**Background**

Packing halls still lift full crates between conveyor and pallet by hand, and the dealers who fit out these halls ask us for a machine that takes over. We want a six-axis industrial robot arm on its own pedestal, complete with a gripper for crates. Dealers' fitters will install and service it. It is a middle-priced product: cost matters, but not ahead of dependable running.

**Goals**

- Carry 20 kg at the tool flange, gripper included, with the wrist centre 1,811 mm from the vertical axis.
- Handle open crates 600 × 400 mm with hand holes in their short ends, weighing up to 7 kg full. Crates stay upright.
- Swing about the vertical axis at 170°/s or more, over at least 300°.
- Turn the gripper through at least two full turns, end to end.
- Return to a taught point within ±0.1 mm.
- If power or air fails, the arm stays up, the crate stays gripped and no axis loses its position.
- A fitter can trace an electrical fault from plug to plug without opening a gear room.

**Constraints**

- 1,500 a year.
- No more than 500 kg installed, with pedestal and gripper.
- Floor fixing within 800 × 800 mm.
- Tool flange to ISO 9409-1-80-6-M8, so that dealers can fit other tools.
- Runs from our existing control cabinet (200 V three-phase, six servo axes, 24 V) and 6 bar shop air.
- Indoors, with dust and cardboard fluff; no washdown.
- We are machine builders with our own gear shop. It cuts straight teeth only and cannot grind tooth flanks.

## Design

**What the crate asks of each axis**

The worst hold is the arm straight out and level, with the crate hanging from the wrist. I estimate 22 kg for the lower arm, 38 kg for the elbow with its drives, 22 kg for the forearm and 5 kg for the wrist. About the shoulder (J2) that gives (25 × 1.66 + 22 × 1.44 + 38 × 0.9 + 22 × 0.4) × 9.81 = 1,140 N m. About the elbow (J3) it gives (25 × 0.87 + 22 × 0.65 + 38 × 0.1) × 9.81 = 390 N m.

The same arm has about 190 kg m² about the vertical axis (J1). The gripper weighs about 12 kg, which leaves 8 kg for the crate.

**Links that add up to the reach**

The shoulder stands 150 mm forward of J1. The lower arm is 790 mm long; the forearm is 835 mm long and lies 250 mm above J3. Stretched out, that is 150 + 790 + √(250² + 835²) = 1,811.6 mm.

The base is grey iron and the turret ductile iron, since their weight costs no holding torque. The links beyond the shoulder are cast A356 aluminium. An iron lower arm could weigh up to 59 kg and bring J2 to 1,285 N m, and iron in the elbow and forearm would then take it past its rating.

**Three big joints on bought reducers**

Bought cycloidal reducers carry J1 to J3 on their own bearings.

| Axis | Motor × ratio | Reducer, rated / peak |
|---|---|---|
| J1 | 12 N m × 119 = 1,430 N m | 980 / 2,450 N m |
| J2 | 12 N m × 139 = 1,670 N m | 1,320 / 3,300 N m |
| J3 | 4.8 N m × 131 = 630 N m | 500 / 1,250 N m |

Up to the motors' rated speeds, the reducers set the limits. J1 reaches 195°/s in about 0.7 s at rated torque (980 / 190 = 5.2 rad/s²), with its motor briefly overloaded near the top.

A J1 motor on the axis would be simpler, but the cables would then loop round the turret. At its 155 mm radius, 340° of travel needs 0.9 m of slack beside moving crates. I put the motor 102 mm to the side, driving a hollow reducer through 24 and 78 teeth, and the cables rise through a 54 mm tube.

**A hollow forearm with its motors near the wrist**

The tool hose and the wrist cables should pass through J4. Wrist motors behind the elbow would need concentric shafts just where the hose goes. I set both motors in the forearm instead. They weigh 1.8 kg each and cost J3 only 2 × 1.8 × 9.81 × 0.69 = 24 N m. J4 keeps a 50 mm way.

J4 has two spur stages, 96/12 × 110/16 = 55 to 1, and turns on a crossed-roller bearing of 100 × 150 × 20. J5 has a spur pair and a hypoid set, 67.5 to 1; J6 has the same kind and a mitre pair, 45 to 1. The hypoid gears are bought, as we cut straight teeth only, and so are the mitre gears, as theirs are ground. Rated torques are 90, 60 and 40 N m.

A J1 start at rated torque accelerates the wrist sideways at 5.2 × 1.81 = 9.4 m/s². With the crate's centre 0.49 m and the gripper's 0.26 m from the wrist, J4 sees (8 × 0.49 + 12 × 0.26) × 9.4 = 66 N m. A start at J1's peak torque would bring 165 N m, over J4's peak of 150, so the controller must soften starts at full reach to stay within it.

**Taking the play out of unground gears**

Unground flanks need backlash. The last J4 mesh has 0.2 mm at 69 mm radius, which is 1.1 mm at the hooks, 0.39 m from the axis. That rules out a plain gear. A second, thin ring gear is therefore turned against the first by twelve springs: 12 × 64 N × 0.06 m = 46 N m. Below that torque the mesh has no play; a start or stop that brings 66 N m can open it for a moment. A pin through both rings holds their teeth in line until they are meshed.

**A gripper that finds its own datum**

The crates are open, so suction has no lid to hold. Two guided cylinders pull hooks into the hand holes from outside. At 6 bar the 40 mm bore pulls 630 N and the 32 mm bore 360 N, so the stronger jaw always shuts to its stop and the other pushes the crate against it. That jaw keeps 24 mm of stroke on a 600 mm crate. Check valves on each cylinder trap the air.

**Hoses and cables that only twist or bend**

J6 turns ±450°. I estimate that 720 mm of hose bears about 178° of twist, so a hose straight to the tool would need some 1.8 m for J6 alone. A bought rotary union with slip ring carries air and signals across instead, and a rod on the wrist holds its ring still.

J4 twists 1,680 mm of hose between two clamps. J5 swings a free bow of 720 mm beside the wrist. The arm harness twists over 685 mm in J1 and runs inside the lower arm. The forearm's own harness parts from it at four couplings on the elbow.

**Making 1,500 a year**

At this volume the large links are cored sand castings, milled on their joint faces. Welded boxes would need long hand seams and the same milling, and a die for an arm nearly a metre long is hard to repay. The castings need draft, rounded roots and bosses for the taps.

The pedestal is welded from laser-cut plate, and its seat is milled afterwards. Sheet covers and brackets are laser-cut, most of them bent. Spur gears are hobbed and carburised, with only bores, journals and seating faces ground.

**Order of assembly and service**

J1 is built in a turning stand, because its screws come from below. The J2 drive, lower arm, J3 drive and elbow follow. The wrist drive is built on the bench as one cartridge and goes onto the forearm from the side. The forearm then slides into the elbow with the setting pin running ahead through a port. Harnesses, the remaining covers and the gripper come last.

The wrist motors lie under a dry cover of their own. Pairs of 3 mm notches at the joints take a gauge blade for setting zero.

**Check against the brief**

- 20 kg at 1,811 mm: met with the load hanging. J2 holds 1,140 of 1,320 N m and J3 390 of 500. Held out level from the wrist, the same load would put (8 × 0.49 + 12 × 0.26) × 9.81 = 69 N m on J5, above its rated 60, and bring J2 to 1,209 and J3 to 459 N m, under a tenth below their ratings on estimated masses. For such tools J5 needs a stronger drive, and the links must be weighed.
- Crates: length and mass met, with 8 kg. The guards leave 24 mm between hook and rim, so a hand hole that starts further down would not fit; to be tested on the dealers' crates. So is how upright a crate stays on its two hooks in a fast swing, where 170°/s at full reach pulls it outward at 2.97² × 1.81 = 16 m/s². On hooks 56 mm wide and 0.49 - 0.39 = 0.10 m above its centre, gravity alone keeps it level against no more than 9.81 × 0.028 / 0.10 = 2.7 m/s² across them. It would tip as far as the guards let it and could throw its goods at someone; a J1 start at rated torque, with 9.4 m/s² sideways, can do the same. The controller must therefore limit the speed, starts and stops of every axis while the jaws hold a crate, at the cost of longer cycles. Tests must find the values for each reach before release, and these speeds must keep the goods in even when power fails and the brakes alone stop the arm.
- Swing: speed and range met with the jaws empty; J1 gives 195°/s over 340°. With a crate the speed is missed: where the pull runs across the hooks, gravity alone keeps it level at 170°/s only within 2.7 / 2.97² = 0.31 m of J1. The gripper needs a rest on the crate's rim, or the buyer must agree to slower swings, which is still to be asked. Another tool with 20 kg hung just as far from the wrist has no such limit: at full reach, 170°/s throws (8 × 0.49 + 12 × 0.26) × 2.97² × 1.81 = 112 N m on J5, above its rated 60 but below its peak of 150, so how often it can do this is to be tested.
- Gripper turns: met, 900°.
- ±0.1 mm: to be tested. The J1 spur mesh alone leaves 0.2 / 78 / 36.75 × 1,811 = 0.13 mm of play at full reach. That is two thirds of the 0.2 mm allowed, before the reducers and the other axes add theirs, so programs must come up to each taught point slowly and from the same side.
- Power or air failure: laid out, but not yet shown. Every motor has a spring-closed brake, four cells keep the encoder counts, and the valves hold the grip. With the load held level, J2's brake must hold 1,209 / 139 = 8.7 N m, which is to be tested, as is how long the trapped air grips.
- Fault tracing: met; no plug lies in a gear room.
- Mass: met, about 421 of 500 kg.
- Floor fixing: met, 700 mm square in 800.
- Flange and air: met, with six M8 on 80 mm round a 50 mm bore, and jaws sized for 6 bar.
- Cabinet: met in voltages and number of axes; whether its amplifiers give the 16.5 A that J1 and J2 each need is to be tested.
- Dust: gear rooms are sealed, but no protection class is claimed; to be tested.
- Gear shop limits: met, as all our own gears have straight, unground teeth.
- Volume: the processes suit it, but whether the shop can cut 11 × 1,500 = 16,500 gears a year is to be worked out.
- Dependable running: not shown; the lives of reducers, gears and bearings must be worked out.
- Cost: not costed; this must be done before release.

These weak spots stay open:

- The root of the turret's neck is estimated at 74 MPa in a hard J1 start. Grey iron bears 75 in fatigue, which would leave no margin, so the turret is cast in ductile iron. That bears over half as much again, more than 1.5 × 75 = 112 MPa, and costs somewhat more. The neck must still be tested first, before release, as a crack there could bring the arm down on someone.
- The hose bow at J5 twists about as far as it can bear, and the harness in J1 nearly so. Both must pass a life test, or be made longer.
- The long gripper meets the hose stay near -97° of J5 and the forearm near 110°, so programs must keep clear, and J5's limits, still ±180°, must be narrowed for it.
- The J6 motor also turns with J5, so their speeds together may not pass 5,000 / 45 = 111 rpm, or 667°/s.
- The unground J1 gears run at 9.8 m/s and will be heard.

design.py (build123d, millimetres) builds the pieces and their assembly, and ends with product, the parts list, where each made piece names the folder of its shop programs. Its other words: bodies: what moves as one, the first standing still; joins: how the copies of a body hold; joints: a tree, each at 0 in the pose drawn; stops: copies that meet at the end of a range; loops: pins that close a linkage; couples: gears, screws, belts and cables; order: each copy with the way it comes from, and how far; show: about six seconds of the product at work; stands: false if it is held, hung or bolted down; mounted: what a wall, door or bench holds; yearly: how many are made in a year; spec: the ratings, loads, sizes and flows of such a product; drives: what moves each axis; tools: tool points with their payload; harnesses: wires and cables with their ends, holds and runs, cut to length. Part 1 of 5:

FILE: design.py
"""Six-axis hollow-wrist industrial arm, 20 kg and 1,811 mm, on its pedestal, with a crate gripper."""

import functools
import math
from bisect import bisect
from collections import namedtuple
from itertools import accumulate

from build123d import *


UP, DOWN, FRONT, REAR, FAR, NEAR = (0, 0, 1), (0, 0, -1), (1, 0, 0), (-1, 0, 0), (0, 1, 0), (0, -1, 0)

# Holes go from their points along "way". thread: tapped so deep. sink: (diameter, depth) of a counterbore, or (diameter, 0) of a countersink.
Holes = namedtuple("Holes", "points way d depth thread sink through reamed", defaults=(0, None, False, False))
Seat = namedtuple("Seat", "at way steps")  # a stepped bore: (diameter, depth from the face), largest first
Mark = namedtuple("Mark", "ends way")  # a zero notch in a joint's face; at zero a gauge blade slips into it and its mate across the joint
Gear = namedtuple("Gear", "module teeth shift start end backlash")
Motor = namedtuple("Motor", "frame corner flange pilot circle screw shaft shoulder reach key stator brake cap cap_d plug")
Wave = namedtuple("Wave", "bore outside strip waves height newtons")  # a wave spring at its working height
Reducer = namedtuple("Reducer", "d spigot carrier flange_from flange_to case_to length bore ring")  # ring: bore of the O-ring in the carrier's face


def polar(radius, angle, centre=(0, 0)):
    return centre[0] + radius * math.cos(math.radians(angle)), centre[1] + radius * math.sin(math.radians(angle))


def circle(diameter, angles, centre=(0, 0), first=0):
    """Points on a bolt circle: so many, evenly spaced from the first angle, or at the angles listed."""
    angles = [first + k * 360 / angles for k in range(angles)] if isinstance(angles, int) else angles
    return [polar(diameter / 2, angle, centre) for angle in angles]


def corners(u0, u1, v0, v1, *radius):
    return [(u0, v0, *radius), (u1, v0, *radius), (u1, v1, *radius), (u0, v1, *radius)]


def square(side, *radius, centre=(0, 0)):
    return corners(centre[0] - side / 2, centre[0] + side / 2, centre[1] - side / 2, centre[1] + side / 2, *radius)


def on_x(x, points):
    return [(x, y, z) for y, z in points]


def on_y(y, points):
    return [(x, y, z) for x, z in points]


def on_z(z, points):
    return [(x, y, z) for x, y in points]


def groove(radius, middle):
    """The corners of a groove for an O-ring of 2 mm cord, in a spigot."""
    return [(radius, middle - 1.4), (radius - 1.5, middle - 1.4), (radius - 1.5, middle + 1.4), (radius, middle + 1.4)]


def ray(start, end, angle, centre=(0, 0)):
    return [polar(radius, angle, centre) for radius in (start, end)]


# ---- Standards
PITCH = {3: 0.5, 4: 0.7, 5: 0.8, 6: 1.0, 8: 1.25, 10: 1.5, 12: 1.75, 14: 1.0, 16: 2.0, 17: 1.0, 20: 2.5}  # M14 and M17: the fine threads of bulkhead fittings
TAP_DRILL = {3: 2.5, 4: 3.3, 5: 4.2, 6: 5.0, 8: 6.8, 10: 8.5, 12: 10.2, 16: 14.0}
CLEAR = {3: 3.4, 4: 4.5, 5: 5.5, 6: 6.6, 8: 9, 10: 11, 12: 13.5, 16: 18, 20: 22}
CAP_HEAD = {3: 5.5, 4: 7, 5: 8.5, 6: 10, 8: 13, 10: 16, 12: 18, 16: 24}  # ISO 4762
BUTTON_HEAD = {3: 5.7, 4: 7.6, 5: 9.5, 6: 10.5, 8: 14, 10: 17.5}  # ISO 7380
SUNK_HEAD = 2.24  # ISO 10642, in diameters
SOCKET = {3: 2.5, 4: 3, 5: 4, 6: 5, 8: 6, 10: 8, 12: 10, 16: 14}
HUB_KEYWAY = {3: 1.4, 5: 2.3, 6: 2.8, 8: 3.3}  # DIN 6885: depth in the hub, by the key's width
LEAD_IN = 0.5
PLATE_BEND = 9  # inside radius in 6 mm aluminium
DRAFT, BLEND = 1.2, 5
PILOT_PLAY, BOND_GAP, SLIDE_GAP, DOWEL_PLAY = 0.04, 0.03, 0.02, 0.6
# The flanks stay as hardened, so each gear's teeth are thinned by enough for growth, run-out and the error of the centres
SMALL_LASH, MIDDLE_LASH, LARGE_LASH = 0.04, 0.06, 0.1
NIP = 0.2  # the gap that stays open beside a clamped bearing ring, so that the screws press the ring itself
MARK_W, MARK_DEPTH = 3, 2

# ---- Axes
PEDESTAL_H = 500
SHOULDER = (150, 525)
LOWER_ARM = 790
ELBOW_OFFSET = 250
FOREARM = 835
FLANGE_X = 100
POSE = {"J1": -15, "J2": 0, "J3": 63, "J4": 0, "J5": -1, "J6": 22}
LIMITS = {"J1": (-170, 170), "J2": (-100, 160), "J3": (-185, 80), "J4": (-200, 200), "J5": (-180, 180), "J6": (-450, 450)}

FLOOR = Rot(0, 0, 90)
BASE = FLOOR * Pos(0, 0, PEDESTAL_H)
TURRET = BASE * Rot(0, 0, POSE["J1"])
ARM = TURRET * Pos(SHOULDER[0], 0, SHOULDER[1]) * Rot(0, POSE["J2"], 0)
ELBOW = ARM * Pos(0, 0, LOWER_ARM) * Rot(0, POSE["J3"], 0)
FORE = ELBOW * Pos(0, 0, ELBOW_OFFSET) * Rot(POSE["J4"], 0, 0)
WRIST = FORE * Pos(FOREARM, 0, 0) * Rot(0, POSE["J5"], 0)
TOOL = WRIST * Rot(POSE["J6"], 0, 0)

# ---- Motors and reducers
LARGE = Motor(142, 43, 12, 110, 145, 8, 24, 26, 55, 8, 146, 45, 50, 92, 26)  # J1, J2
MEDIUM = Motor(102, 10, 12, 95, 115, 8, 19, 8, 40, 6, 112, 36, 34, 72, 20)  # J3
SMALL = Motor(86, 9, 10, 80, 100, 6, 14, 6, 25, 5, 100, 32, 34, 66, 20)  # J4
TINY = Motor(60, 6, 7, 50, 70, 4, 9, 11, 22.5, 3, 84, 30, 26, 48, 0)  # J5, J6
END_SCREW = {24: 8, 19: 6, 14: 4, 9: 3}  # by the shaft's diameter
RV1 = Reducer(250, 199, 170, 23, 45, 67, 73, 71, 104)  # size 100C, 980 N m
RV2 = Reducer(224, 186, 160, 28, 48, 66, 72, 38, 78)  # 1320 N m; in both, the O-ring lies inside the screws, which come from outside
RV3 = Reducer(165, 137, 112, 22, 38, 54, 65, 30, 98)  # 500 N m
RATIO = {"J1": 36.75, "J2": 139, "J3": 131, "J5": 45, "J6": 30}
RV1_CASE = circle(233, 14)
RV1_CARRIER = circle(132, 9, first=10)
RV2_CASE = circle(206, 16, first=11.25)
RV2_CIRCLE, RV2_GROUPS = 106, [[half + 22.5 + 27 * k for k in range(6)] for half in (0, 180)]
RV2_CARRIER = circle(RV2_CIRCLE, sum(RV2_GROUPS, []))
RV3_CASE = circle(151, 16, first=11.25)
RV3_CARRIER = circle(72, 10, first=18)
RV1_CASE_HOLES = Holes(on_z(RV1.flange_from, RV1_CASE), UP, CLEAR[10], RV1.flange_to - RV1.flange_from, through=True)
RV2_CASE_HOLES = Holes(on_z(RV2.flange_from, RV2_CASE), UP, CLEAR[10], RV2.flange_to - RV2.flange_from, through=True)
RV3_CASE_HOLES = Holes(on_z(RV3.flange_from, RV3_CASE), UP, CLEAR[6], RV3.flange_to - RV3.flange_from, through=True)
# Bearings and lip seals: bore, outside, width
B6814, B6002, B6302 = (70, 90, 10), (15, 32, 9), (15, 42, 13)
T32004, T32906 = (20, 42, 15, 12), (30, 47, 12, 9)  # taper rollers, with the cup's width
J4_BEARING, WRIST_BEARING = (100, 150, 20), (70, 100, 13)
J1_SEAL, J4_SEAL, TUBE_SEAL, WRIST_SEAL = (60, 75, 8), (120, 140, 8), (55, 63, 5), (80, 90, 5)
# One outer ring of each pair of ball bearings slides in its seat against a wave spring
CENTRE_WAVE, COUNTER_WAVE, WAVE_SQUEEZE = Wave(79, 89.4, 0.7, 4, 3, 190), Wave(25, 31.6, 0.4, 3, 2, 90), 0.2
PASSAGE = 50

# ---- Pedestal
FLOOR_W, FLOOR_T, FLOOR_R = 700, 20, 30
TOP_W, TOP_T, TOP_R = 540, 25, 115
SEAT_T = 24  # under the foot, milled after welding
COLUMN_W, COLUMN_T, COLUMN_R = 456, 6, 50
ANCHORS = [(x, y) for x in (-305, 305) for y in (-305, -100, 100, 305)]
FEET = square(290)
TOP_TAPS = Holes(on_z(SEAT_T, FEET), DOWN, 16, SEAT_T, SEAT_T, through=True)
FOOT_DOWELS = [(150, 112), (-150, -112)]
TOP_PINS = Holes(on_z(SEAT_T, FOOT_DOWELS), DOWN, 12, 16, reamed=True)
RATING_PLATE, RATING_Z = (125, 38, 1), 340

# ---- Base, from its mounting face
FOOT_W, FOOT_T, FOOT_WAIST = 343, 22, 160
BASE_H, BASE_SHOULDER, NECK_R = 320, 262, 138
BASE_WALLS = ((0, 312, 85), (BASE_SHOULDER, 280, 48))  # height, side, corner radius
BASE_ROOM = ((-4, 290, 75), (250, 258, 38))
BASE_VAULT = [(0, 240), (126, 240), (124, 300, 8), (88, 300, 6), (84, 278, 5), (0, 278)]
PANEL_X, PANEL_T = -160, 5
GASKET_T = 1  # the screws squeeze the gaskets by a fifth; they are drawn as cut
PANEL = corners(-94, 94, 30, 240, 8)
WINDOW = corners(-77, 77, 47, 223, 10)
PANEL_SCREWS = [(y, z) for y in (-86, 86) for z in (39, 135, 231)]
RV1_Z = 315
TUBE_SCREWS = circle(78, 4, first=45)
BASE_SEAT = Seat((0, 0, BASE_H), DOWN, ((RV1.carrier, BASE_H - RV1_Z), (94, 10), (J1_SEAL[0], 46)))
FOOT_HOLES = Holes(on_z(FOOT_T, FEET), DOWN, CLEAR[16], FOOT_T, sink=(32, 2), through=True)
FOOT_PINS = Holes(on_z(0, FOOT_DOWELS), UP, 12, 12, reamed=True)
CARRIER_GRIP = 35
BASE_HOLES = Holes(on_z(RV1_Z - CARRIER_GRIP - 2, RV1_CARRIER), UP, CLEAR[12], CARRIER_GRIP + 2, sink=(22, 2), through=True)
RV1_CARRIER_TAPS = Holes(on_z(0, RV1_CARRIER), UP, 12, 26, 22)
J1_RIB = corners(100, 171, -17.5, 17.5, 9)  # the turret's stop bolt meets it just past either limit
J1_MARK_ANGLE = 247
BASE_MARK = Mark(on_z(BASE_H, ray(128, 140, J1_MARK_ANGLE)), DOWN)
# Grease goes in over the J1 spur gears, down through the reducer and the cable tube's flange, and out at the back of the neck
DRAIN_CIRCLE, DRAIN_D, DRAIN_Z = circle(72, 4, first=198), 8, 302
DRAIN_X, DRAIN_Y = DRAIN_CIRCLE[0]
DRAIN_RIB = corners(-130, -80, DRAIN_Y - 12, DRAIN_Y + 12)
J1_DRAIN = Holes([(DRAIN_X, DRAIN_Y, RV1_Z - 5)], DOWN, DRAIN_D, 10)
J1_OUTLET = Holes([(-NECK_R, DRAIN_Y, DRAIN_Z)], FRONT, 12, 102, 19, sink=(20, 4))
TUBE_TAPS = Holes(on_z(RV1_Z - 5, TUBE_SCREWS), DOWN, 5, 14, 10)
PANEL_TAPS = Holes(on_x(PANEL_X, PANEL_SCREWS), FRONT, 5, 14, 10)
EARTH_TAPS, LUG_T = Holes(on_x(PANEL_X, [(86, 16), (40, 16)]), FRONT, 5, 14, 11), 1  # for the earth lead and the panel's strap
PANEL_FACE = PANEL_X - GASKET_T - PANEL_T
CONNECTOR_AT, BATTERY_AT, BOARD_AT = (-42, 148), (38, 92), (34, 180)
AIR_INLETS, AIR_THREAD, AIR_STUD = [(-8, 96), (-8, 120)], 14, 14
AIR_NUT = Holes([(0, 0, 0)], UP, AIR_THREAD, 5, 5, through=True)
TIE_BAR_Y = -20
TIE_BAR_SCREWS = [(TIE_BAR_Y + y, 66) for y in (-14, 14)]
CONNECTOR_SCREWS = corners(-16, 16, -65, 65)  # heavy-duty housing, size 24B
BATTERY_SCREWS = corners(-24, 24, -39, 39)
BOARD_W, BOARD_T, BOARD_PITCH, STANDOFF_H = 76, 1.6, 66, 10
CELLS = square(29)
GLANDS, GLAND_TIP = (-27, 27), 120
LID_TAP = Holes([(0, 0, 3)], DOWN, 4, 15, 13)
STANDOFF_TAP = Holes([(0, 0, STANDOFF_H)], DOWN, 3, 7, 6)


def moved(points, by):
    return [(p[0] + by[0], p[1] + by[1], *p[2:]) for p in points]


CONNECTOR_TAPS = Holes(on_x(PANEL_FACE, moved(CONNECTOR_SCREWS, CONNECTOR_AT)), FRONT, 4, PANEL_T, PANEL_T, through=True)
BATTERY_TAPS = Holes(on_x(PANEL_FACE, moved(BATTERY_SCREWS, BATTERY_AT)), FRONT, 4, PANEL_T, PANEL_T, through=True)
STANDOFF_TAPS = Holes(on_x(PANEL_FACE, square(BOARD_PITCH, centre=BOARD_AT)), FRONT, 3, PANEL_T, PANEL_T, through=True)
TIE_BAR_TAPS = Holes(on_x(PANEL_FACE + PANEL_T, TIE_BAR_SCREWS), REAR, 4, PANEL_T, PANEL_T, through=True)
STRAP_TAP = Holes([(PANEL_FACE, -45, 41)], FRONT, 5, PANEL_T, PANEL_T, through=True)
FRAME_TAP = Holes([(PANEL_FACE + PANEL_T, -14, 140)], REAR, 5, PANEL_T, PANEL_T, through=True)  # earths the connector's frame
LEVER = [(34, 8, 4), (34, 44, 4), (48, 44, 4), (54, 32, 3), (76, 40, 3), (76, 24, 3), (48, 8, 4)]  # along the connector, out from the panel
TUBE_RING_Z = 298
J1_TUBE = [(27, 274), (29.98, 274), *groove(29.98, TUBE_RING_Z), (29.98, 310), (46, 310), (46, 314.8), (30, 314.8), (30, 445), (29, 448), (27, 448)]
TUBE_HOLES = Holes(on_z(314.8, TUBE_SCREWS), DOWN, CLEAR[5], 4.8, sink=(11.2, 0), through=True)
TUBE_DRAINS = Holes(on_z(RV1_Z - 5, DRAIN_CIRCLE), UP, DRAIN_D, TUBE_HOLES.depth, through=True)

# ---- J1 spur stage
J1_PINION, J1_WHEEL = Gear(2, 24, 0, 0, 30, LARGE_LASH), Gear(2, 78, 0, 0, 22, LARGE_LASH)
J1_MOTOR_AT, J1_MOTOR_Z, J1_WHEEL_Z = (0, 102), 450, 398
J1_PINION_BLANK = corners(LARGE.shaft / 2, 26, 0, 30)
J1_WHEEL_BLANK = [(35.025, 0), (80, 0), (80, 22), (38, 22), (38, 25), (35.025, 25)]
WHEEL_SCREWS = circle(90, 6)
J1_WHEEL_HOLES = Holes(on_z(22, WHEEL_SCREWS), DOWN, CLEAR[6], 22, sink=(11, 9), through=True)
SLEEVE_TAPS = Holes(on_z(J1_WHEEL_Z - RV1_Z, WHEEL_SCREWS), DOWN, 6, 8, 8, through=True)

# ---- Turret
TABLE = [(0, 321.5), (155, 321.5), (155, 396, 10), (97, 404, 7), (95, 459, 9), (0, 459)]
SKIRT_Z, BARREL_R, BARREL_Y, J2_MOTOR_Y, RV2_Y = 327, 126, -84, 6, -92
MOTOR_PAD = corners(-80, 80, 378, 456, 10)
REAR_PAD, REAR_PAD_Y, REAR_PAD_Z = corners(-181, -136, 345, 404, 4), 78, 400
NECK = [(18, 385), (140, 345, 20), (178, 392, 40), (228, 436), (150, 525), (34, 525), (26, 465, 30)]
NECK_BLEND = 8  # at its root
NECK_ROOM = [(56, 393), (148, 393, 5), (148, 404, 5), (98, 414, 20), (68, 434, 6), (56, 434, 5)]
PINION_ROOM = corners(-42, 42, 96, 152, 12)
BUFFER_D, BUFFER_H, BUFFER_STUD = 36, 18, (12, -16)
STOP_D, STOP_H, STOP_STUD, STOP_BOSS = 26, 20, (16, -22), corners(-171, -136, 322, 352, 3)  # J1
MARK_TAB = corners(-80, -42, 322, 340, 3)
J2_BUFFERS = circle(2 * BARREL_R, (209, 270), SHOULDER)
J1_SEAT = Seat((0, 0, SKIRT_Z), UP, ((RV1.d + 4, 33), (RV1.spigot, 57), (172, 97), (B6814[1] + SLIDE_GAP, 106 + CENTRE_WAVE.height), (J1_SEAL[1], 117), (66, 136)))
J1_MOTOR_SEAT = Seat((*J1_MOTOR_AT, J1_MOTOR_Z), DOWN, ((LARGE.pilot, 9), (58, 58), (36, 70)))
J2_SEAT = Seat((SHOULDER[0], BARREL_Y, SHOULDER[1]), FAR, ((RV2.d + 3, 40), (RV2.spigot, 60), (156, 66), (LARGE.pilot, 94)))
J2_MOTOR_SEAT = Seat((SHOULDER[0], J2_MOTOR_Y, SHOULDER[1]), NEAR, ((LARGE.pilot, 6),))
J1_CASE_TAPS = Holes(on_z(RV1_Z + RV1.flange_to, RV1_CASE), UP, 10, 24, 20)
TABLE_TAPS = Holes(on_z(406, circle(233, (142, 166, 196, 274, 294))), DOWN, 10, 27, 23, sink=(20, 9))  # for eyebolts and equipment
STOP_TAP = Holes([(-153, 0, SKIRT_Z)], UP, STOP_STUD[0], 30, 25)
TURRET_MARK = Mark(on_z(SKIRT_Z, ray(125, 166, J1_MARK_ANGLE)), UP)
SKIRT_TAPS = [Holes([point], FAR, 6, 17, 14, sink=(10, 6)) for point in ((-79, -136, 348), (-28, -154, 378), (53, -148, 348))]  # for a cable guard
BARREL_MARK = Mark(on_y(BARREL_Y, ray(111, 127, 90, SHOULDER)), FAR)
J1_MOTOR_TAPS = Holes(on_z(J1_MOTOR_Z, circle(LARGE.circle, 4, J1_MOTOR_AT, 45)), DOWN, LARGE.screw, 19, 15)
J2_MOTOR_TAPS = Holes(on_y(J2_MOTOR_Y, circle(LARGE.circle, 4, SHOULDER)), NEAR, LARGE.screw, 19, 15)
J2_CASE_TAPS = Holes(on_y(RV2_Y + RV2.flange_to, moved(RV2_CASE, SHOULDER)), FAR, 10, 23, 18)
J2_BUFFER_TAPS = Holes(on_y(BARREL_Y, J2_BUFFERS), FAR, BUFFER_STUD[0], 25, 19)
REAR_PAD_TAPS = Holes(on_z(REAR_PAD_Z, [(-162, y) for y in (-58, 0, 58)]), DOWN, 8, 20, 15)
HOOD_SCREWS = [(-76, -12), (-76, 14), (-22, -59)]
HOOD_TAPS = Holes(on_z(J1_MOTOR_Z, HOOD_SCREWS), DOWN, 6, 16, 12)
TURRET_FACE = [(-110, -26), (-62, -26, 11), (-62, 24, 3), (120, 24), (120, 200), (-110, 200)]
REAR_FACE, HOOD_FACE = corners(-195, -130, -90, 90), corners(-48, 4, -108, -40, 11)
J2_MOTOR_PAD, J2_MOTOR_FACE = ([(*p, 24) for p in circle(size, (0, 45, 90, 180, 270, 315), SHOULDER)] for size in (216, 222))
FEEDER_FLAT, FEEDER_Z = corners(-201, -179, -95, 95), 342  # where the casting's feeder is milled off
HOOD_TIE = (-42, -52)
HOOD_T, HOOD_X, HOOD_Y, HOOD_TOP, HOOD_DEPTH = 2.5, (-104, 18), -76, 634, 44
HOOD_FOOT = (-40, -4, -50)  # from, to, its tip
J1_GREASE = Holes(on_z(J1_MOTOR_Z, [(-68, 32)]), DOWN, 8, 26, 26, through=True)  # inlet
J2_GREASE = Holes(on_y(J2_MOTOR_Y, circle(168, [315], SHOULDER)), NEAR, 8, 30, 30, through=True)  # inlet

# ---- Lower arm. Rows: along the arm; front, rear; inner side, outer side; fullness
ARM_PARTING = -146
ARM_ROWS = [(-40, -72, 72, 126, 150, (4, 3)), (10, -90, 88, 116, 168, (5, 3)), (60, -99, 92, 112, 192, (6, 3)), (130, -97, 86, 114, 220, (7, 3)), (200, -88, 71, 124, 238, (8, 3)),
            (270, -78, 60, 134, 245, (9, 3)), (350, -73, 56, 136, 245, (9, 3)), (480, -72, 58, 136, 245, (9, 3)), (600, -72, 59, 136, 245, (9, 3)), (680, -76, 65, 137, 245, (9, 3)),
            (740, -81, 77, 141, 242, (7, 3)), (790, -81, 81, 142, 234, (5, 3))]
ARM_TUNNEL = [(235, -52, 36, 154, 224, (6, 4)), (350, -56, 40, 153, 229, (6, 4)), (600, -56, 42, 153, 229, (6, 4)), (700, -54, 42, 158, 227, (6, 4))]
ARM_LEAN, ARM_FACE, HUB_Y, HUB_FLOOR, DOME_Y = 7, -242, -88, -126, -140
HUB_RAMP = [(-130, -120), (-130, -52, 30), (-200, 48), (-200, -120)]
HUB_RECESS = [(0, 130), (72, 130, 2), (74, 175), (0, 175)]
SHOULDER_HUB = [(0, 85), (96, 85), (98, 145.5), (97.6, 153, 4), (0, 153)]  # radius, distance to the near side
ELBOW_DOME = [(0, 137), (87.7, 137), (88, 145.5), (85, 212, 30), (62, 241, 6), (0, 241)]
LOWER_POCKET = [(-58, -110), (58, -110), (76, 0, 90), (72, 120, 200), (52, 252, 10), (-36, 252, 10), (-62, 120, 200), (-74, 0, 90)]
UPPER_POCKET = [(-38, 684, 8), (48, 684, 8), (57, 800), (-55, 800)]
POCKET_FLOOR = [(-127, 104), (-149, 262), (-120, 262), (-120, 104)]
DOME_ROOM = [(0, 168), (52, 168), (50, 230, 10), (0, 230)]
DOME_WALL = [(-160, 711), (-244, 813), (-244, 711)]
POCKET_RAMP = [(-160, 680), (-160, 696, 10), (-244, 798), (-270, 798), (-270, 680)]
# The J2 lug flares into the hub, and runs down into the arm as a ramp
J2_LUG = ((-135, 17, 52, 200), (-90, 15.5, 50, 132.5))  # y; half its width, and half its foot's; its outer end
J2_LUG_FOOT, J2_LUG_WAIST = 68, 104
J3_LUG = corners(-18, 18, 662, 698, 5)
J2_LUG_BLEND = 10  # ends short of the buffers
CLAMP_X, CLAMP_PITCH, CLAMP_Z = (9, 5), 68, (276, 664)
ARM_PADS = (corners(-90, 100, 246, 346), corners(-90, 100, 604, 708))
ARM_PILOT = Seat((0, HUB_Y, 0), NEAR, ((RV2.carrier, 4),))
CAP_SEAT = Seat((0, HUB_FLOOR - 4, 0), FAR, ((134, 4),))
J3_SEAT = Seat((0, DOME_Y, LOWER_ARM), NEAR, ((RV3.spigot, 18), (108, 33)))
RV3_Y = DOME_Y + RV3.flange_to
PLATE_W, J2_PLATE_T, PLATE_Y = 24, 4, -109  # hard plates spread the carrier screws' force over the aluminium
ARM_HOLES = Holes(on_y(PLATE_Y, RV2_CARRIER), FAR, CLEAR[12], 17, through=True)
ARM_MARKS = Mark(on_y(-90, ray(118, 137, 90)), NEAR), Mark(on_y(DOME_Y, ray(85, 91, 180, (0, LOWER_ARM))), NEAR)
RV2_CARRIER_TAPS = Holes(on_z(0, RV2_CARRIER), UP, 12, 26, 22)
CAP_T, CAP_SCREWS = 3, circle(104, 2)
CAP_TAPS = Holes(on_y(HUB_FLOOR, CAP_SCREWS), FAR, 10, 24, 18)
J2_OUTLET = Holes([(0, HUB_FLOOR, 0)], FAR, 10, RV2_Y - HUB_FLOOR + 1, 14)  # for the grease, across the reducer from its inlet, under the hub cap
J3_CASE_TAPS = Holes(on_y(DOME_Y, moved(RV3_CASE, (0, LOWER_ARM))), NEAR, 6, 20, 16)
CLAMP_TAPS = Holes(on_y(ARM_FACE, [(x + side * CLAMP_PITCH / 2, z) for x, z in zip(CLAMP_X, CLAMP_Z) for side in (-1, 1)]), FAR, 10, 24, 17)
ARM_SPARE_TAPS = Holes(on_y(ARM_FACE, [(-11, 336), (29, 336), (-26, 302), (44, 302), (-15, 614), (25, 614), (-29, 644), (39, 644)]), FAR, 6, 10, 7)
J3_VENT = Holes([(15, -241, 808)], FAR, 8, 11, 11, through=True)  # behind the sleeve
LIP_LEAN = 230
UPPER_CLAMP = [(-1, 12), (-1, -22), polar(26, LIP_LEAN, (-1, -22))]
LIP = Plane((0, *polar(16, LIP_LEAN, UPPER_CLAMP[1])), (0, *polar(1, LIP_LEAN)), (0, *polar(1, LIP_LEAN + 90)))
CLAMP_PROFILE, CLAMP_W = [(-1, 12), (-1, -24), (17, -56), (17, -80)], 82  # from the screws: inward, along the arm

# ---- Elbow housing, from J3
J4_AT = (0, ELBOW_OFFSET)
GEAR_FACE, BEARING_FACE, J3_MOTOR_Y, ELBOW_FAR, SKIRT_Y = 135, 262, -60, 84, -137
CHEEK = [(-56, 60), (-58, 90, 4), (-86, 92, 6), (-84, 114, 6), (34, 116, 30), (62, 126, 30), (108, 172, 60), (150, 250), (250, 250), (250, 122, 12), (214, 66, 30), (48, -68)]
CHEEK_Y = (-62, -79)
ELBOW_BOX = [(66, -46, 10), (217, 62, 30), (266, 122, 6), (266, 232), (131, 232, 3), (131, 100, 4), (66, 100, 10)]
ELBOW_HUB = [(0, 0), (90, 0), (87, 139), (0, 139)]
# Two ribs run from the box round the J3 motor and down onto the hub; they take the sideways bending off the cheek
CRADLE = [(10, 87), (74, 87), (74, 36), (180, 36), (52, -67), (10, -67)]
CRADLE_RAMP = [(-100, -57), (-48, -57, 40), (40, -14, 40), (66.5, -12, 10), (66.5, 5), (-100, 5)]
MOTOR_NEST = corners(-100, 55, -55, 55, 14)
HUB_FLAT = [(-57, -50), (-59, -96, 6), (-95, -103), (-95, -50)]
J4_BARREL = [(0, 341), (-44, 339, 14), (-88, 280, 10), (-88, 172, 6), (-70, 126), (70, 126), (88, 172, 6), (88, 280, 10), (44, 339, 14)]
GEAR_PAD, LID_PAD, J3_MOTOR_PAD = corners(-59, 130, 103, 380, 40), corners(50, 280, -70, 118), square(104, 11)
ELBOW_POCKET = [(81, -16, 6), (206, 74, 20), (226, 100, 4), (150, 100, 6), (138, 84, 6), (81, 84, 8)]
ELBOW_CHAMBERS = ((154, 211, corners(-56, 62, 94, 112)),  # from, to, outline
                  (211, 236, [(-56, 94), (62, 94), (62, 120, 6), (74, 136, 6), (74, 192, 6), (54, 182, 8), (32, 146, 8), (-16, 146, 8), (-42, 178, 6), (-56, 178, 6)]))
ELBOW_LID = [(68, -40, 8), (215, 65, 28), (254, 114, 5), (140, 114, 6), (132, 97, 4), (68, 97, 8)]
LID_SCREWS = [(75, -22), (76, 90), (146, 107), (236, 105), (150, 26)]
LID_CLIP_AT, LID_CLIP_D = (165, 78), 23
J3_BUFFERS = circle(220, (13, 62))
# J4 spur stages
J4_PINION, J4_WHEEL = Gear(1, 12, 0.4, 137, 151, MIDDLE_LASH), Gear(1, 96, -0.4, 138, 150, MIDDLE_LASH)
J4_COUNTER, J4_RING = Gear(1.25, 16, 0.4, 206, 235.5, LARGE_LASH), Gear(1.25, 110, -0.4, 210, 228, LARGE_LASH)
# Springs turn a second, thin ring against the ring gear with 46 N m, so that the last mesh has no play below that torque.
J4_SCISSOR, SCISSOR_FLOAT = J4_RING._replace(start=J4_RING.end, end=235), 0.15
SPRING_WIRE, SPRING_D, SPRING_COILS, SPRING_FREE, SPRING_FITTED = 1, 5, 9, 18.7, 15
SPRING_R, SPRING_ANGLES, SPRING_TRAVEL, SPRING_POCKET = 60, range(15, 360, 30), 0.5, 2.6
# A setting pin through both rings holds their teeth in line until they are in mesh; it is drawn out through a port behind them.
SETTING_AT, SETTING_PIN = (0, SPRING_R), 5
COUNTER_ANGLE, J4_MOTOR_ANGLE, J4_MOTOR_X, COVER_X = -84, 15, 90, 121


def centres(a, b):
    return a.module * (a.teeth + b.teeth) / 2


def tip_radius(gear):
    return gear.module * (gear.teeth / 2 + 1 + gear.shift)


COUNTER_AT = polar(centres(J4_COUNTER, J4_RING), COUNTER_ANGLE, J4_AT)
J4_MOTOR_AT = polar(centres(J4_PINION, J4_WHEEL), J4_MOTOR_ANGLE, COUNTER_AT)
ELBOW_PILOT = Seat((0, SKIRT_Y, 0), FAR, ((RV3.d + 2, 31), (RV3.carrier, 35), (34, 58)))
J3_MOTOR_SEAT = Seat((0, J3_MOTOR_Y, 0), NEAR, ((MEDIUM.pilot, 20),))
J4_RACE = (240, 240 + J4_BEARING[2])
BACKING_X = J4_RACE[0] - 3
J4_BACKING = corners(66.5, 74.95, BACKING_X, J4_RACE[0])  # gives the bearing its whole shoulder, which the ring gear could not pass
J4_SEAT = Seat((BEARING_FACE, *J4_AT), REAR, ((J4_BEARING[1] + PILOT_PLAY, BEARING_FACE - BACKING_X), (140, 55), (70, 73)))
J4_GLAND = Seat(J4_SEAT.at, REAR, ((156, 1.3), (J4_SEAT.steps[0][0], 2.5)))  # for an O-ring round the retainer's spigot
WHEEL_ROOM = Seat((GEAR_FACE, *COUNTER_AT), FRONT, ((103, 58), (B6302[1] + BOND_GAP, J4_COUNTER.start - GEAR_FACE), (28, 103)))
TUBE_WAY = Seat((GEAR_FACE, *J4_AT), FRONT, ((62, 18),))
PINION_WAY = Seat((GEAR_FACE, *J4_MOTOR_AT), FRONT, ((24, 23),))
ELBOW_HOLES = Holes(on_y(J3_MOTOR_Y - 20, RV3_CARRIER), NEAR, CLEAR[10], 22, through=True)
J3_PLATE = (51, 93, 3)  # bore, outside, thickness
ELBOW_MARK = Mark(on_y(SKIRT_Y, ray(81, 90, 180)), FAR)
ELBOW_PADS = corners(150, 176, 320, 346, 5), corners(196, 222, 320, 346, 5)  # for equipment
BARREL_TAP = Holes([(228, -88, 238)], FAR, 6, 11, 8)
CLIP_TAP, CLIP_D = Holes([(200, 88, 267)], NEAR, 6, 16, 13), 11  # for the forearm's harness
# It parts from the arm's harness at four couplings on a bracket: motor and encoder of J5, and of J6
PLUG_FACE, PLUG_BRACKET_Z, COUPLING_NOSE, COUPLING_STUD = 218, (146, 210), 16, 18
SERVO_PLUGS, ENCODER_PLUGS = ([(y, z) for y in (112, 142)] for z in (163, 194))
SERVO_NUT = Holes([(0, 0, 0)], UP, 17, 5, 5, through=True)
PLUG_SCREWS = [(191, 182), (191, 202)]
PLUG_BRACKET_TAPS = Holes(on_y(88, PLUG_SCREWS), NEAR, 5, 15, 11)
RV3_CARRIER_TAPS = Holes(on_z(0, RV3_CARRIER), UP, 10, 25, 21)
J3_MOTOR_TAPS = Holes(on_y(J3_MOTOR_Y, circle(MEDIUM.circle, 4, first=45)), NEAR, 8, 25, 20)
J3_BUFFER_TAPS = Holes(on_y(CHEEK_Y[1], J3_BUFFERS), FAR, BUFFER_STUD[0], 21, 21, through=True)
J4_RETAINER_SCREWS = circle(166, 12, first=15)
J4_RETAINER_TAPS = Holes(on_x(BEARING_FACE, moved(J4_RETAINER_SCREWS, J4_AT)), REAR, 5, 16, 12)
LID_TAPS = Holes(on_y(ELBOW_FAR, LID_SCREWS), NEAR, 5, 15, 11)
BAND_SCREWS, SOCKET_SCREWS, ANGLE_SCREWS = [(14, 100), (34, 100)], [(-68, 103), (-46, 103)], [(-52, 136), (-28, 136)]
BRACKET_TAPS = Holes(on_y(CHEEK_Y[0], BAND_SCREWS + SOCKET_SCREWS), NEAR, 5, 13.5, 11.5)
ANGLE_TAPS = Holes(on_x(BEARING_FACE, ANGLE_SCREWS), REAR, 6, 16, 12)
J3_GREASE = Holes([(-58, -73, 0)], FRONT, 8, 11, 11, through=True)
J4_GREASE = Holes(on_y(88, [(216, ELBOW_OFFSET), (174, ELBOW_OFFSET)]), NEAR, 8, 22, 22, through=True)  # inlet at the ring gear, vent behind the wall
SETTING_PORT = Holes(on_x(GEAR_FACE, moved([SETTING_AT], J4_AT)), FRONT, 10, 74, 13)
COVER_SCREWS, COVER_DOWELS = [(-28, 280), (28, 280), (-40, 218), (-36, 132), (26, 117)], [(-50, 172), (46, 246)]
COVER_TAPS = Holes(on_x(GEAR_FACE, COVER_SCREWS), FRONT, 5, 13, 10)
COVER_PINS = Holes(on_x(GEAR_FACE, COVER_DOWELS), FRONT, 5, 9, reamed=True)
GEAR_COVER = [(-57, 105, 44), (48, 105, 24), (106, 141, 6), (106, 231, 6), (64, 231, 11), (42, 297, 30), (-42, 297, 30), (-57, 215, 40)]
COVER_STEP = [(-80, 80, 8), (130, 80, 8), (130, 139, 8), (14, 139, 9), (14, 233, 16), (130, 233, 8), (130, 320, 8), (-80, 320, 8)]
COVER_MOTOR_SEAT = Seat((J4_MOTOR_X, *J4_MOTOR_AT), FRONT, ((SMALL.pilot, 6), (28, 46)))
COVER_SEAL_SEAT = Seat((GEAR_FACE, *J4_AT), REAR, ((TUBE_SEAL[1], 9), (57, 15)))
COVER_BEARING_SEAT = Seat((GEAR_FACE, *COUNTER_AT), REAR, ((B6002[1] + SLIDE_GAP, B6002[2] + COUNTER_WAVE.height),))
COVER_HOLES = Holes(on_x(COVER_X, COVER_SCREWS), FRONT, CLEAR[5], 14, sink=(10, 2), through=True)
COVER_PIN_HOLE, COVER_PIN_SLOT = (Holes([point], REAR, 5, 8, reamed=True) for point in COVER_PINS.points)
J4_MOTOR_TAPS = Holes(on_x(J4_MOTOR_X, circle(SMALL.circle, 4, J4_MOTOR_AT, 45)), FRONT, 6, 16, 12)
# Turned outlines are (radius, place along the axis).
J4_PINION_BLANK = [(7, 96), (12, 96), (12, 124), (5, 124), (5, 137), (7.4, 137), (7.4, 151), (0, 151), (0, 119), (7, 119)]
J4_PINION_HOLE = Holes([(0, 0, J4_PINION.end)], DOWN, CLEAR[END_SCREW[SMALL.shaft]], 35, through=True)
CHIP_HOLE = Holes([(12, 0, J4_MOTOR_X + SMALL.reach)], REAR, 6, 6)  # the keyway runs out in it
J4_WHEEL_BLANK = [(7.495, 135), (10, 135), (10, 136), (15, 136), (15, 138), (48.6, 138), (48.6, 150), (15, 150), (15, 160), (7.495, 160)]
COUNTER_R, RING_R = tip_radius(J4_COUNTER), tip_radius(J4_RING)
COUNTERSHAFT_BLANK = [(0, 126), (7.505, 126), (7.505, J4_COUNTER.start), (COUNTER_R, J4_COUNTER.start), (COUNTER_R, J4_COUNTER.end), (0, J4_COUNTER.end)]
COUNTER_KEY = (5, 18, 148)  # DIN 6885 A: width, length, middle
J4_SPACER = corners(7.6, 10, 160, J4_COUNTER.start - B6302[2])
J4_RING_BLANK = [(32, 227), (49, 227), (49, J4_RING.start), (RING_R, J4_RING.start), (RING_R, J4_RING.end), (54, J4_RING.end), (54, J4_RACE[0]), (32, J4_RACE[0])]
# The bearing's inner ring keeps the scissor gear on; its collar stiffens it, and carries the backing ring into the housing.
COLLAR_X, SCISSOR_X = J4_RACE[0] - 1.5, J4_RACE[0] - SCISSOR_FLOAT
SCISSOR_BLANK = [(54.02, J4_SCISSOR.start), (RING_R, J4_SCISSOR.start), (RING_R, J4_SCISSOR.end), (66, J4_SCISSOR.end), (66, COLLAR_X), (57, COLLAR_X), (57, SCISSOR_X), (54.02, SCISSOR_X)]
RING_SETTING, SCISSOR_SETTING = (Holes([(*SETTING_AT, J4_RING.end)], way, SETTING_PIN, abs(x - J4_RING.end), through=True, reamed=True) for way, x in ((DOWN, J4_RING.start), (UP, COLLAR_X)))
FOREARM_X = 284
J4_SPINDLE = [(27.5, 229.5), (31.98, 229.5), (31.98, J4_RACE[0] + NIP), (50, J4_RACE[0] + NIP), (50, J4_RACE[1]), (57.3, J4_RACE[1]), (60, 267.5), (60, FOREARM_X), (31.98, FOREARM_X), (31.98, 288), (25, 288), (25, 250), (27.5, 250)]
J4_TUBE = corners(PASSAGE / 2, 27.47, 122, 250)
J4_RETAINER = [(67, J4_RACE[1]), (74.98, J4_RACE[1]), (74.98, BEARING_FACE + NIP), (90, BEARING_FACE + NIP), (90, 276.5), (88.5, 278), (70, 278), (70, 270), (67, 270)]
SPINDLE_SCREWS = circle(82, 8, first=22.5)
RING_HOLES = Holes(on_z(J4_RACE[0], SPINDLE_SCREWS), DOWN, CLEAR[8], 13, through=True)
SPINDLE_HOLES = Holes(on_z(FOREARM_X, SPINDLE_SCREWS), DOWN, CLEAR[8], FOREARM_X - J4_RACE[0], through=True)
J4_RETAINER_HOLES = Holes(on_z(278, J4_RETAINER_SCREWS), DOWN, CLEAR[5], 16, sink=(9.5, 6), through=True)
J4_MARK = Mark(on_z(278, ray(74, 93, 180)), DOWN)

# ---- Forearm, along J4 from the elbow. Rows: x; near, far; bottom, top; fullness
FOREARM_ROWS = [(280, -60, 60, -60, 60, 2), (310, -61, 60, -62, 59, 2.1), (400, -80, 52, -74, 52, 2.6), (470, -99, 36, -79, 52, 3.2), (535, -121, 2, -81, 57, 4), (580, -135, -25, -82, 67, 4.6),
                (630, -143, -38, -83, 78, 5), (690, -145, -41, -83, 88, 5), (780, -145, -42, -80, 91, 5), (835, -145, -42, -79, 90, 5), (868, -143, -42, -71, 83, 5), (893, -135, -42, -54, 68, 5),
                (909, -121, -42, -30, 44, 5), (915, -110, -42, -8, 14, 5)]
ROOT_T = 30  # the end wall, in which the taps of the spindle screws stay blind
FOREARM_TUNNEL = [(FOREARM_X + ROOT_T, -50, 50, -51, 49, 2.1), (400, -72, 44, -66, 44, 2.6), (470, -88, 27, -70, 43, 3.2), (520, -91, 1, -66, 42, 3.6), (565, -91, -28, -60, 42, 4)]
J5_RACE, J6_RACE = (72, 72 + WRIST_BEARING[2]), (54, 54 + WRIST_BEARING[2])  # from the wrist's centre
CHEEK_INNER, CASE_Y, FLOOR_Y, BAY_Y = -65, NIP - J5_RACE[1], -70, -55
COVER_FROM, COVER_TO, CASE_X, FOAM_T = 498, 730, 732, 3  # the seam between the motors' cover and the gear case
RIM_SLOPE = 4  # the cover's face runs down into the gear case's, so that no step notches the neck
RIM = Plane((CASE_X, CASE_Y, 0), polar(1, RIM_SLOPE), polar(1, RIM_SLOPE - 90))


def rim_y(x):
    return CASE_Y - (CASE_X - x) * math.tan(math.radians(RIM_SLOPE))


def on_rim(points, out=0):
    return [(x, rim_y(x) - out, z) for x, z in points]


JOINT_FACES = [(400, rim_y(400)), (CASE_X, CASE_Y), (960, CASE_Y), (960, -160), (400, -160)]
WRIST_AT = (FOREARM, 0)
HAUNCH_Y = -53  # a haunch carries the cheek past the end of the motors' room
SCOOP = [(723, 0), (725, HAUNCH_Y, 10), (741, HAUNCH_Y, 10), (753, CHEEK_INNER, 12), (960, CHEEK_INNER), (960, 0)]
HOSE_MOUTH = [(486, -9, 7), (512, -18), (512, 18), (486, 9, 7)]
# The cored walls stand 3 mm or more off the motors and the spur housing
TUB, MOTOR_BAY = ([(535, -62, 10), (580, -67.5, 40), (x, -67.5, 4), (x, 60.5, 4), (584, 60.5, 40), (550, 52, 20), (535, 40, 10)] for x in (735.5, 713.5))
BULKHEAD = [(494, -99), (494, -42, 8), (575, -42), (575, BAY_Y), (518, BAY_Y, 4), (518, -99)]  # walls the motors off from the tool hose's way
GROMMET_AT, GROMMET, GROMMET_BORE, GROMMET_SQUEEZE, CABLE_WINDOW = (508, -76, 0), (12, 50, 36), 11, 2, 22
COVER_ROOM = ((-78, 530, -68, 61), (-106, 538, -67.5, 60.5), (-124, 568, -67, 60), (-138.5, 642, -42, 48))  # y; from; bottom, top
FOREARM_PILOT = Seat((FOREARM_X, 0, 0), FRONT, ((64, 5), (54, ROOT_T + 2)))
J5_SEAT = Seat((FOREARM, CASE_Y, 0), FAR, ((WRIST_BEARING[1], WRIST_BEARING[2] - NIP), (WRIST_SEAL[1], 22)))
FOREARM_TAPS = Holes(on_x(FOREARM_X, SPINDLE_SCREWS), FRONT, 8, 24, 20)
RIM_SCREWS = [(526, -20), (636, -74), (636, 68), (682, -74), (682, 70)]
RIM_TAPS = Holes(on_rim(RIM_SCREWS), FAR, 5, 15, 11)
RIM_HOLES = Holes(on_rim(RIM_SCREWS, 54), FAR, CLEAR[5], 53, sink=(10, 47), through=True)
PLUG_TAPS = Holes([(554, -128, 0), (634, -142, 38), (644, -143, -20)], FAR, 8, 20, 20, through=True)  # for equipment
CASE_FACE = corners(CASE_X, 940, -105, 115)
CASE_SCREWS, CASE_DOWELS = [(742, -64), (742, 70), *circle(142, (-112, -35, 35, 112), WRIST_AT)], [(766, -66), (848, 74)]
CASE_TAPS = Holes(on_y(CASE_Y, CASE_SCREWS), FAR, 5, 14, 11)
CASE_PINS = Holes(on_y(CASE_Y, CASE_DOWELS), FAR, 5, 9, reamed=True)
J5_MARK_ANGLE = 67.5
ROOT_MARK, CHEEK_MARK = Mark(on_x(FOREARM_X, ray(55, 63, 180)), FRONT), Mark(on_y(CHEEK_INNER - 1.5, ray(58, 92, J5_MARK_ANGLE, WRIST_AT)), NEAR)
STAY_X, STAY_Y = 642, -30
STAY_PAD = corners(STAY_X - 24, STAY_X + 24, -22, 58)
STAY_TAPS = Holes(on_y(STAY_Y, [(STAY_X, 2), (STAY_X, 34)]), NEAR, 6, 16, 12)

# ---- Wrist drive cartridge
WRIST_PINION, WRIST_WHEEL = Gear(1, 20, 0, 0, 12, SMALL_LASH), Gear(1, 30, 0, 0, 10, SMALL_LASH)
WRIST_MOTOR_X, FLANGE_END, SPUR_END, WRIST_WHEEL_X = 700, 710, CASE_X - NIP, 714
WRIST_MOTORS, HYPOID_PINIONS = ((-88, 27), (-91, -34)), ((-112, 34), (-115, -27))  # J5, J6

# Each pinion runs in two taper-roller bearings, back to back. Its end screw clamps the cones, the keeper the cups; the inner spacer is ground to the preload.
CONES, SPACER_T, WHEEL_BORE = (738, 774), 6, 16
CUPS = (CONES[0] + T32004[2] - T32004[3], CONES[1] - T32004[2] + T32004[3])
WRIST_PINION_BLANK = corners(TINY.shaft / 2, 11, 0, 12)
WRIST_WHEEL_BLANK = [(WHEEL_BORE / 2, 0), (16, 0), (16, 10), (13, 10), (13, CONES[0] - WRIST_WHEEL_X), (WHEEL_BORE / 2, CONES[0] - WRIST_WHEEL_X)]
INNER_SPACER, OUTER_SPACER = corners(10.05, 12.5, 0, SPACER_T), corners(17.5, 20.95, 0, SPACER_T)
PINION_KEY = (5, 18, 726)
PINION_TAP = Holes([(0, 0, WRIST_WHEEL_X + 0.5)], UP, 6, 18, 15)
KEEPER_RING_X = 735
KEEPER = [(16.5, 728), (17.98, 728), (17.98, SPUR_END), (20.98, SPUR_END), *groove(20.98, KEEPER_RING_X), (20.98, CUPS[0]), (19.3, CUPS[0]), (19.3, 737.5), (16.5, 737.5)]
RING_ROOM = Seat((FOREARM, CASE_Y, 0), NEAR, ((124, 24),))
CASE_GLAND = Seat(RING_ROOM.at, NEAR, ((129.4, 1.5),))
CASE_DOME = [(0, 20), (57, 20), (53, 48, 18), (0, 48)]
PINION_SEATS = [Seat((CASE_X, *at), FRONT, ((T32004[1], CUPS[1] - CASE_X), (38.6, 44), (28, 70))) for at in HYPOID_PINIONS]
CASE_GRIP = 20
CASE_HOLES = Holes(on_y(CASE_Y - 61, CASE_SCREWS), FAR, CLEAR[5], 61, sink=(10, 61 - CASE_GRIP), through=True)
CASE_PIN_HOLE, CASE_PIN_SLOT = (Holes([point], NEAR, 5, 8, reamed=True) for point in on_y(CASE_Y, CASE_DOWELS))
FILL_TAP = Holes([(846, -144, 25)], FAR, 8, 12, 12, through=True)
CASE_VENT = Holes([(812, -143, -34)], FAR, 6, 13, 13, through=True)
DRAIN_TAP = Holes([(915, -97, 0)], REAR, 8, 19, 19, through=True)
SPUR_HOUSING = [(-58, -64, 3), (-58, 57, 3), (-121, 57, 5), (-135.5, 45, 5), (-135.5, -39, 5), (-121, -64, 5)]
SPUR_STEP = corners(-73, -40, -80, 75)
MOTOR_SEATS = [Seat((WRIST_MOTOR_X, *at), FRONT, ((TINY.pilot, 6), (24, 27.5))) for at in WRIST_MOTORS]
SPUR_ROOMS = [Seat((SPUR_END, *at), REAR, ((36, 18.8), (24, 23.8))) for at in HYPOID_PINIONS]
SPUR_SCREWS, SPUR_GRIP = [(-101, -3), (-126, 8)], 18
SPUR_HOLES = Holes(on_x(WRIST_MOTOR_X, SPUR_SCREWS), FRONT, CLEAR[6], CASE_X - WRIST_MOTOR_X, sink=(11, CASE_X - WRIST_MOTOR_X - SPUR_GRIP), through=True)
SPUR_TAPS = Holes(on_x(CASE_X, SPUR_SCREWS), FRONT, 6, 18, 14)
WRIST_MOTOR_TAPS = Holes(on_x(WRIST_MOTOR_X, [p for at in WRIST_MOTORS for p in circle(TINY.circle, 4, at, 45)]), FRONT, 4, 10.5, 8)

# ---- Wrist, from its centre
MITRE = Gear(2.5, 36, 0, 40.5, J6_RACE[0], SMALL_LASH)
MITRE_FACE = 10
WRIST_R, WRIST_BACK, WRIST_SIDE, WRIST_FRONT = 61, 28, 56, 69
J5_BORE = Seat((0, -WRIST_SIDE, 0), FAR, ((96, 21),))
J6_BORE = Seat((WRIST_FRONT, 0, 0), REAR, ((105.6, 1.3), (WRIST_BEARING[1], WRIST_FRONT - J6_RACE[0]), (91, 34), (TUBE_SEAL[1], 39), (57, 45)))
WRIST_VENT = Holes([(-20, 1 - WRIST_BACK, 0)], NEAR, 8, 8, 8, through=True)
MITRE_CIRCLE, CROSS_CIRCLE = 63, 19
MITRE_SCREWS, MITRE_DOWELS, CROSS_SCREWS, CROSS_DOWELS = circle(MITRE_CIRCLE, 12, first=15), circle(MITRE_CIRCLE, 2), circle(CROSS_CIRCLE, 3), circle(CROSS_CIRCLE, 3, first=60)
HUB_SCREWS, RING_SCREWS, J5_RETAINER_SCREWS, J6_RETAINER_SCREWS = circle(108, range(45, 360, 45)), *(circle(size, 8, first=22.5) for size in (59, 110, 112))
MITRE_TAPS = Holes(on_z(MITRE.end, MITRE_SCREWS), DOWN, 4, 13.5, 13.5, through=True)
MITRE_PINS = Holes(on_z(MITRE.end, MITRE_DOWELS), DOWN, 4, 7, reamed=True)
HUB_TAPS = Holes(on_y(-WRIST_SIDE, HUB_SCREWS), FAR, 5, 14, 11)
J6_RETAINER_TAPS = Holes(on_x(WRIST_FRONT, J6_RETAINER_SCREWS), REAR, 4, 14, 11)
J5_RETAINER_TAPS = Holes(on_y(CASE_Y, moved(J5_RETAINER_SCREWS, WRIST_AT)), FAR, 4, 13, 10)
CROSS_CONES, HUB_LAND, HUB_END, CROSS_END, WEB_T = (64, 92), (76, 80), 89, 98, 6  # the cross shaft's bearings stand back to back like the pinions'
J5_HUB = [(42, 53), (47.98, 53), (47.98, 56), (61, 56), (61, 63), (40, 63), (40, 70.5), (39.4, J5_RACE[0]), (35, J5_RACE[0]), (35, HUB_END), (23.495, HUB_END), (23.495, HUB_LAND[1]), (21, HUB_LAND[1]), (21, HUB_LAND[0]),
          (23.495, HUB_LAND[0]), (23.495, CROSS_CONES[0]), (36, CROSS_CONES[0]), (36, 56), (42, 56)]
HUB_HOLES = Holes(on_z(63, HUB_SCREWS), DOWN, CLEAR[5], 7, sink=(11.2, 0), through=True)
HUB_MARK = Mark(on_z(63, ray(55, 64, J5_MARK_ANGLE)), DOWN)
RING_TAPS = Holes(on_z(HUB_END, RING_SCREWS), DOWN, 5, 14, 11)
J5_RETAINER = corners(46.5, 61, J5_RACE[1], 89)
J5_RETAINER_HOLES = Holes(on_z(89, J5_RETAINER_SCREWS), DOWN, CLEAR[4], 4, through=True)
CROSS_SHAFT = [(0, 48), (27.48, 48), (27.48, MITRE.end), (35.3, MITRE.end), (35.3, 59), (17.5, 59), (17.5, CROSS_CONES[0]), (15.005, CROSS_CONES[0]), (15.005, CROSS_END), (0, CROSS_END)]
CROSS_SPACER = corners(15.05, 17.5, *HUB_LAND)
CROSS_HOLES = Holes(on_z(59, MITRE_SCREWS), DOWN, CLEAR[4], 5, through=True)
CROSS_PIN_HOLES = Holes(on_z(59, MITRE_DOWELS), DOWN, MITRE_PINS.d, 5, through=True, reamed=True)
CROSS_TAPS = Holes(on_z(CROSS_END, CROSS_SCREWS), DOWN, 6, 15, 12)
CROSS_PINS = Holes(on_z(CROSS_END, CROSS_DOWELS), DOWN, 5, 8, reamed=True)
J6_RETAINER = [(46, J6_RACE[1]), (49.98, J6_RACE[1]), (49.98, WRIST_FRONT + NIP), (61.5, WRIST_FRONT + NIP), (61.5, 80), (45, 80), (45, 75), (43, 75), (43, 70), (46, 70)]
J6_RETAINER_HOLES = Holes(on_z(80, J6_RETAINER_SCREWS), DOWN, CLEAR[4], 11, sink=(8, 4.5), through=True)
J6_MARK, FLANGE_MARK = Mark(on_z(80, ray(51, 64, 90)), DOWN), Mark([(0, 50, 90), (0, 50, 79)], NEAR)
FLANGE = [(25, 27), (26.8, 27), (27.48, 29), (27.48, J6_RACE[0] + NIP), (35, J6_RACE[0] + NIP), (35, J6_RACE[1]), (39, J6_RACE[1]), (40, 70), (40, 81), (49.98, 81), (49.98, FLANGE_X), (25, FLANGE_X)]  # ISO 9409-1-80-6-M8
TOOL_SCREWS, TOOL_DOWEL = circle(80, 6), circle(80, [-30])
FLANGE_HOLES = Holes(on_z(FLANGE_X, MITRE_SCREWS), DOWN, CLEAR[4], 46, sink=(7.5, 17), through=True)
FLANGE_PIN_HOLES = Holes(on_z(J6_RACE[0] + NIP, MITRE_DOWELS), UP, MITRE_PINS.d, 7, reamed=True)
FLANGE_TAPS = Holes(on_z(FLANGE_X, TOOL_SCREWS), DOWN, 8, 16, 12)
FLANGE_PIN = Holes(on_z(FLANGE_X, TOOL_DOWEL), DOWN, 8, 11, reamed=True)

# ---- Rotary union, along J6 from the wrist centre
# Its shaft carries the gripper. Its ring, with the end of the tool hose, stands still with the wrist, so J6 winds no hose
ADAPTER_END, UNION_X, UNION_END, SPIGOT_END = 124, 121, 184, 197
UNION_D, UNION_NECK, UNION_SPIGOT, SWIVEL_D, SWIVEL_X = 60, 56, 28, 104, (126, 174)
UNION_SCREWS, UNION_DOWEL, UNION_OUTLETS = circle(42, 6, first=30), circle(42, 1), circle(12, 2, first=180)  # outlets: air, signals
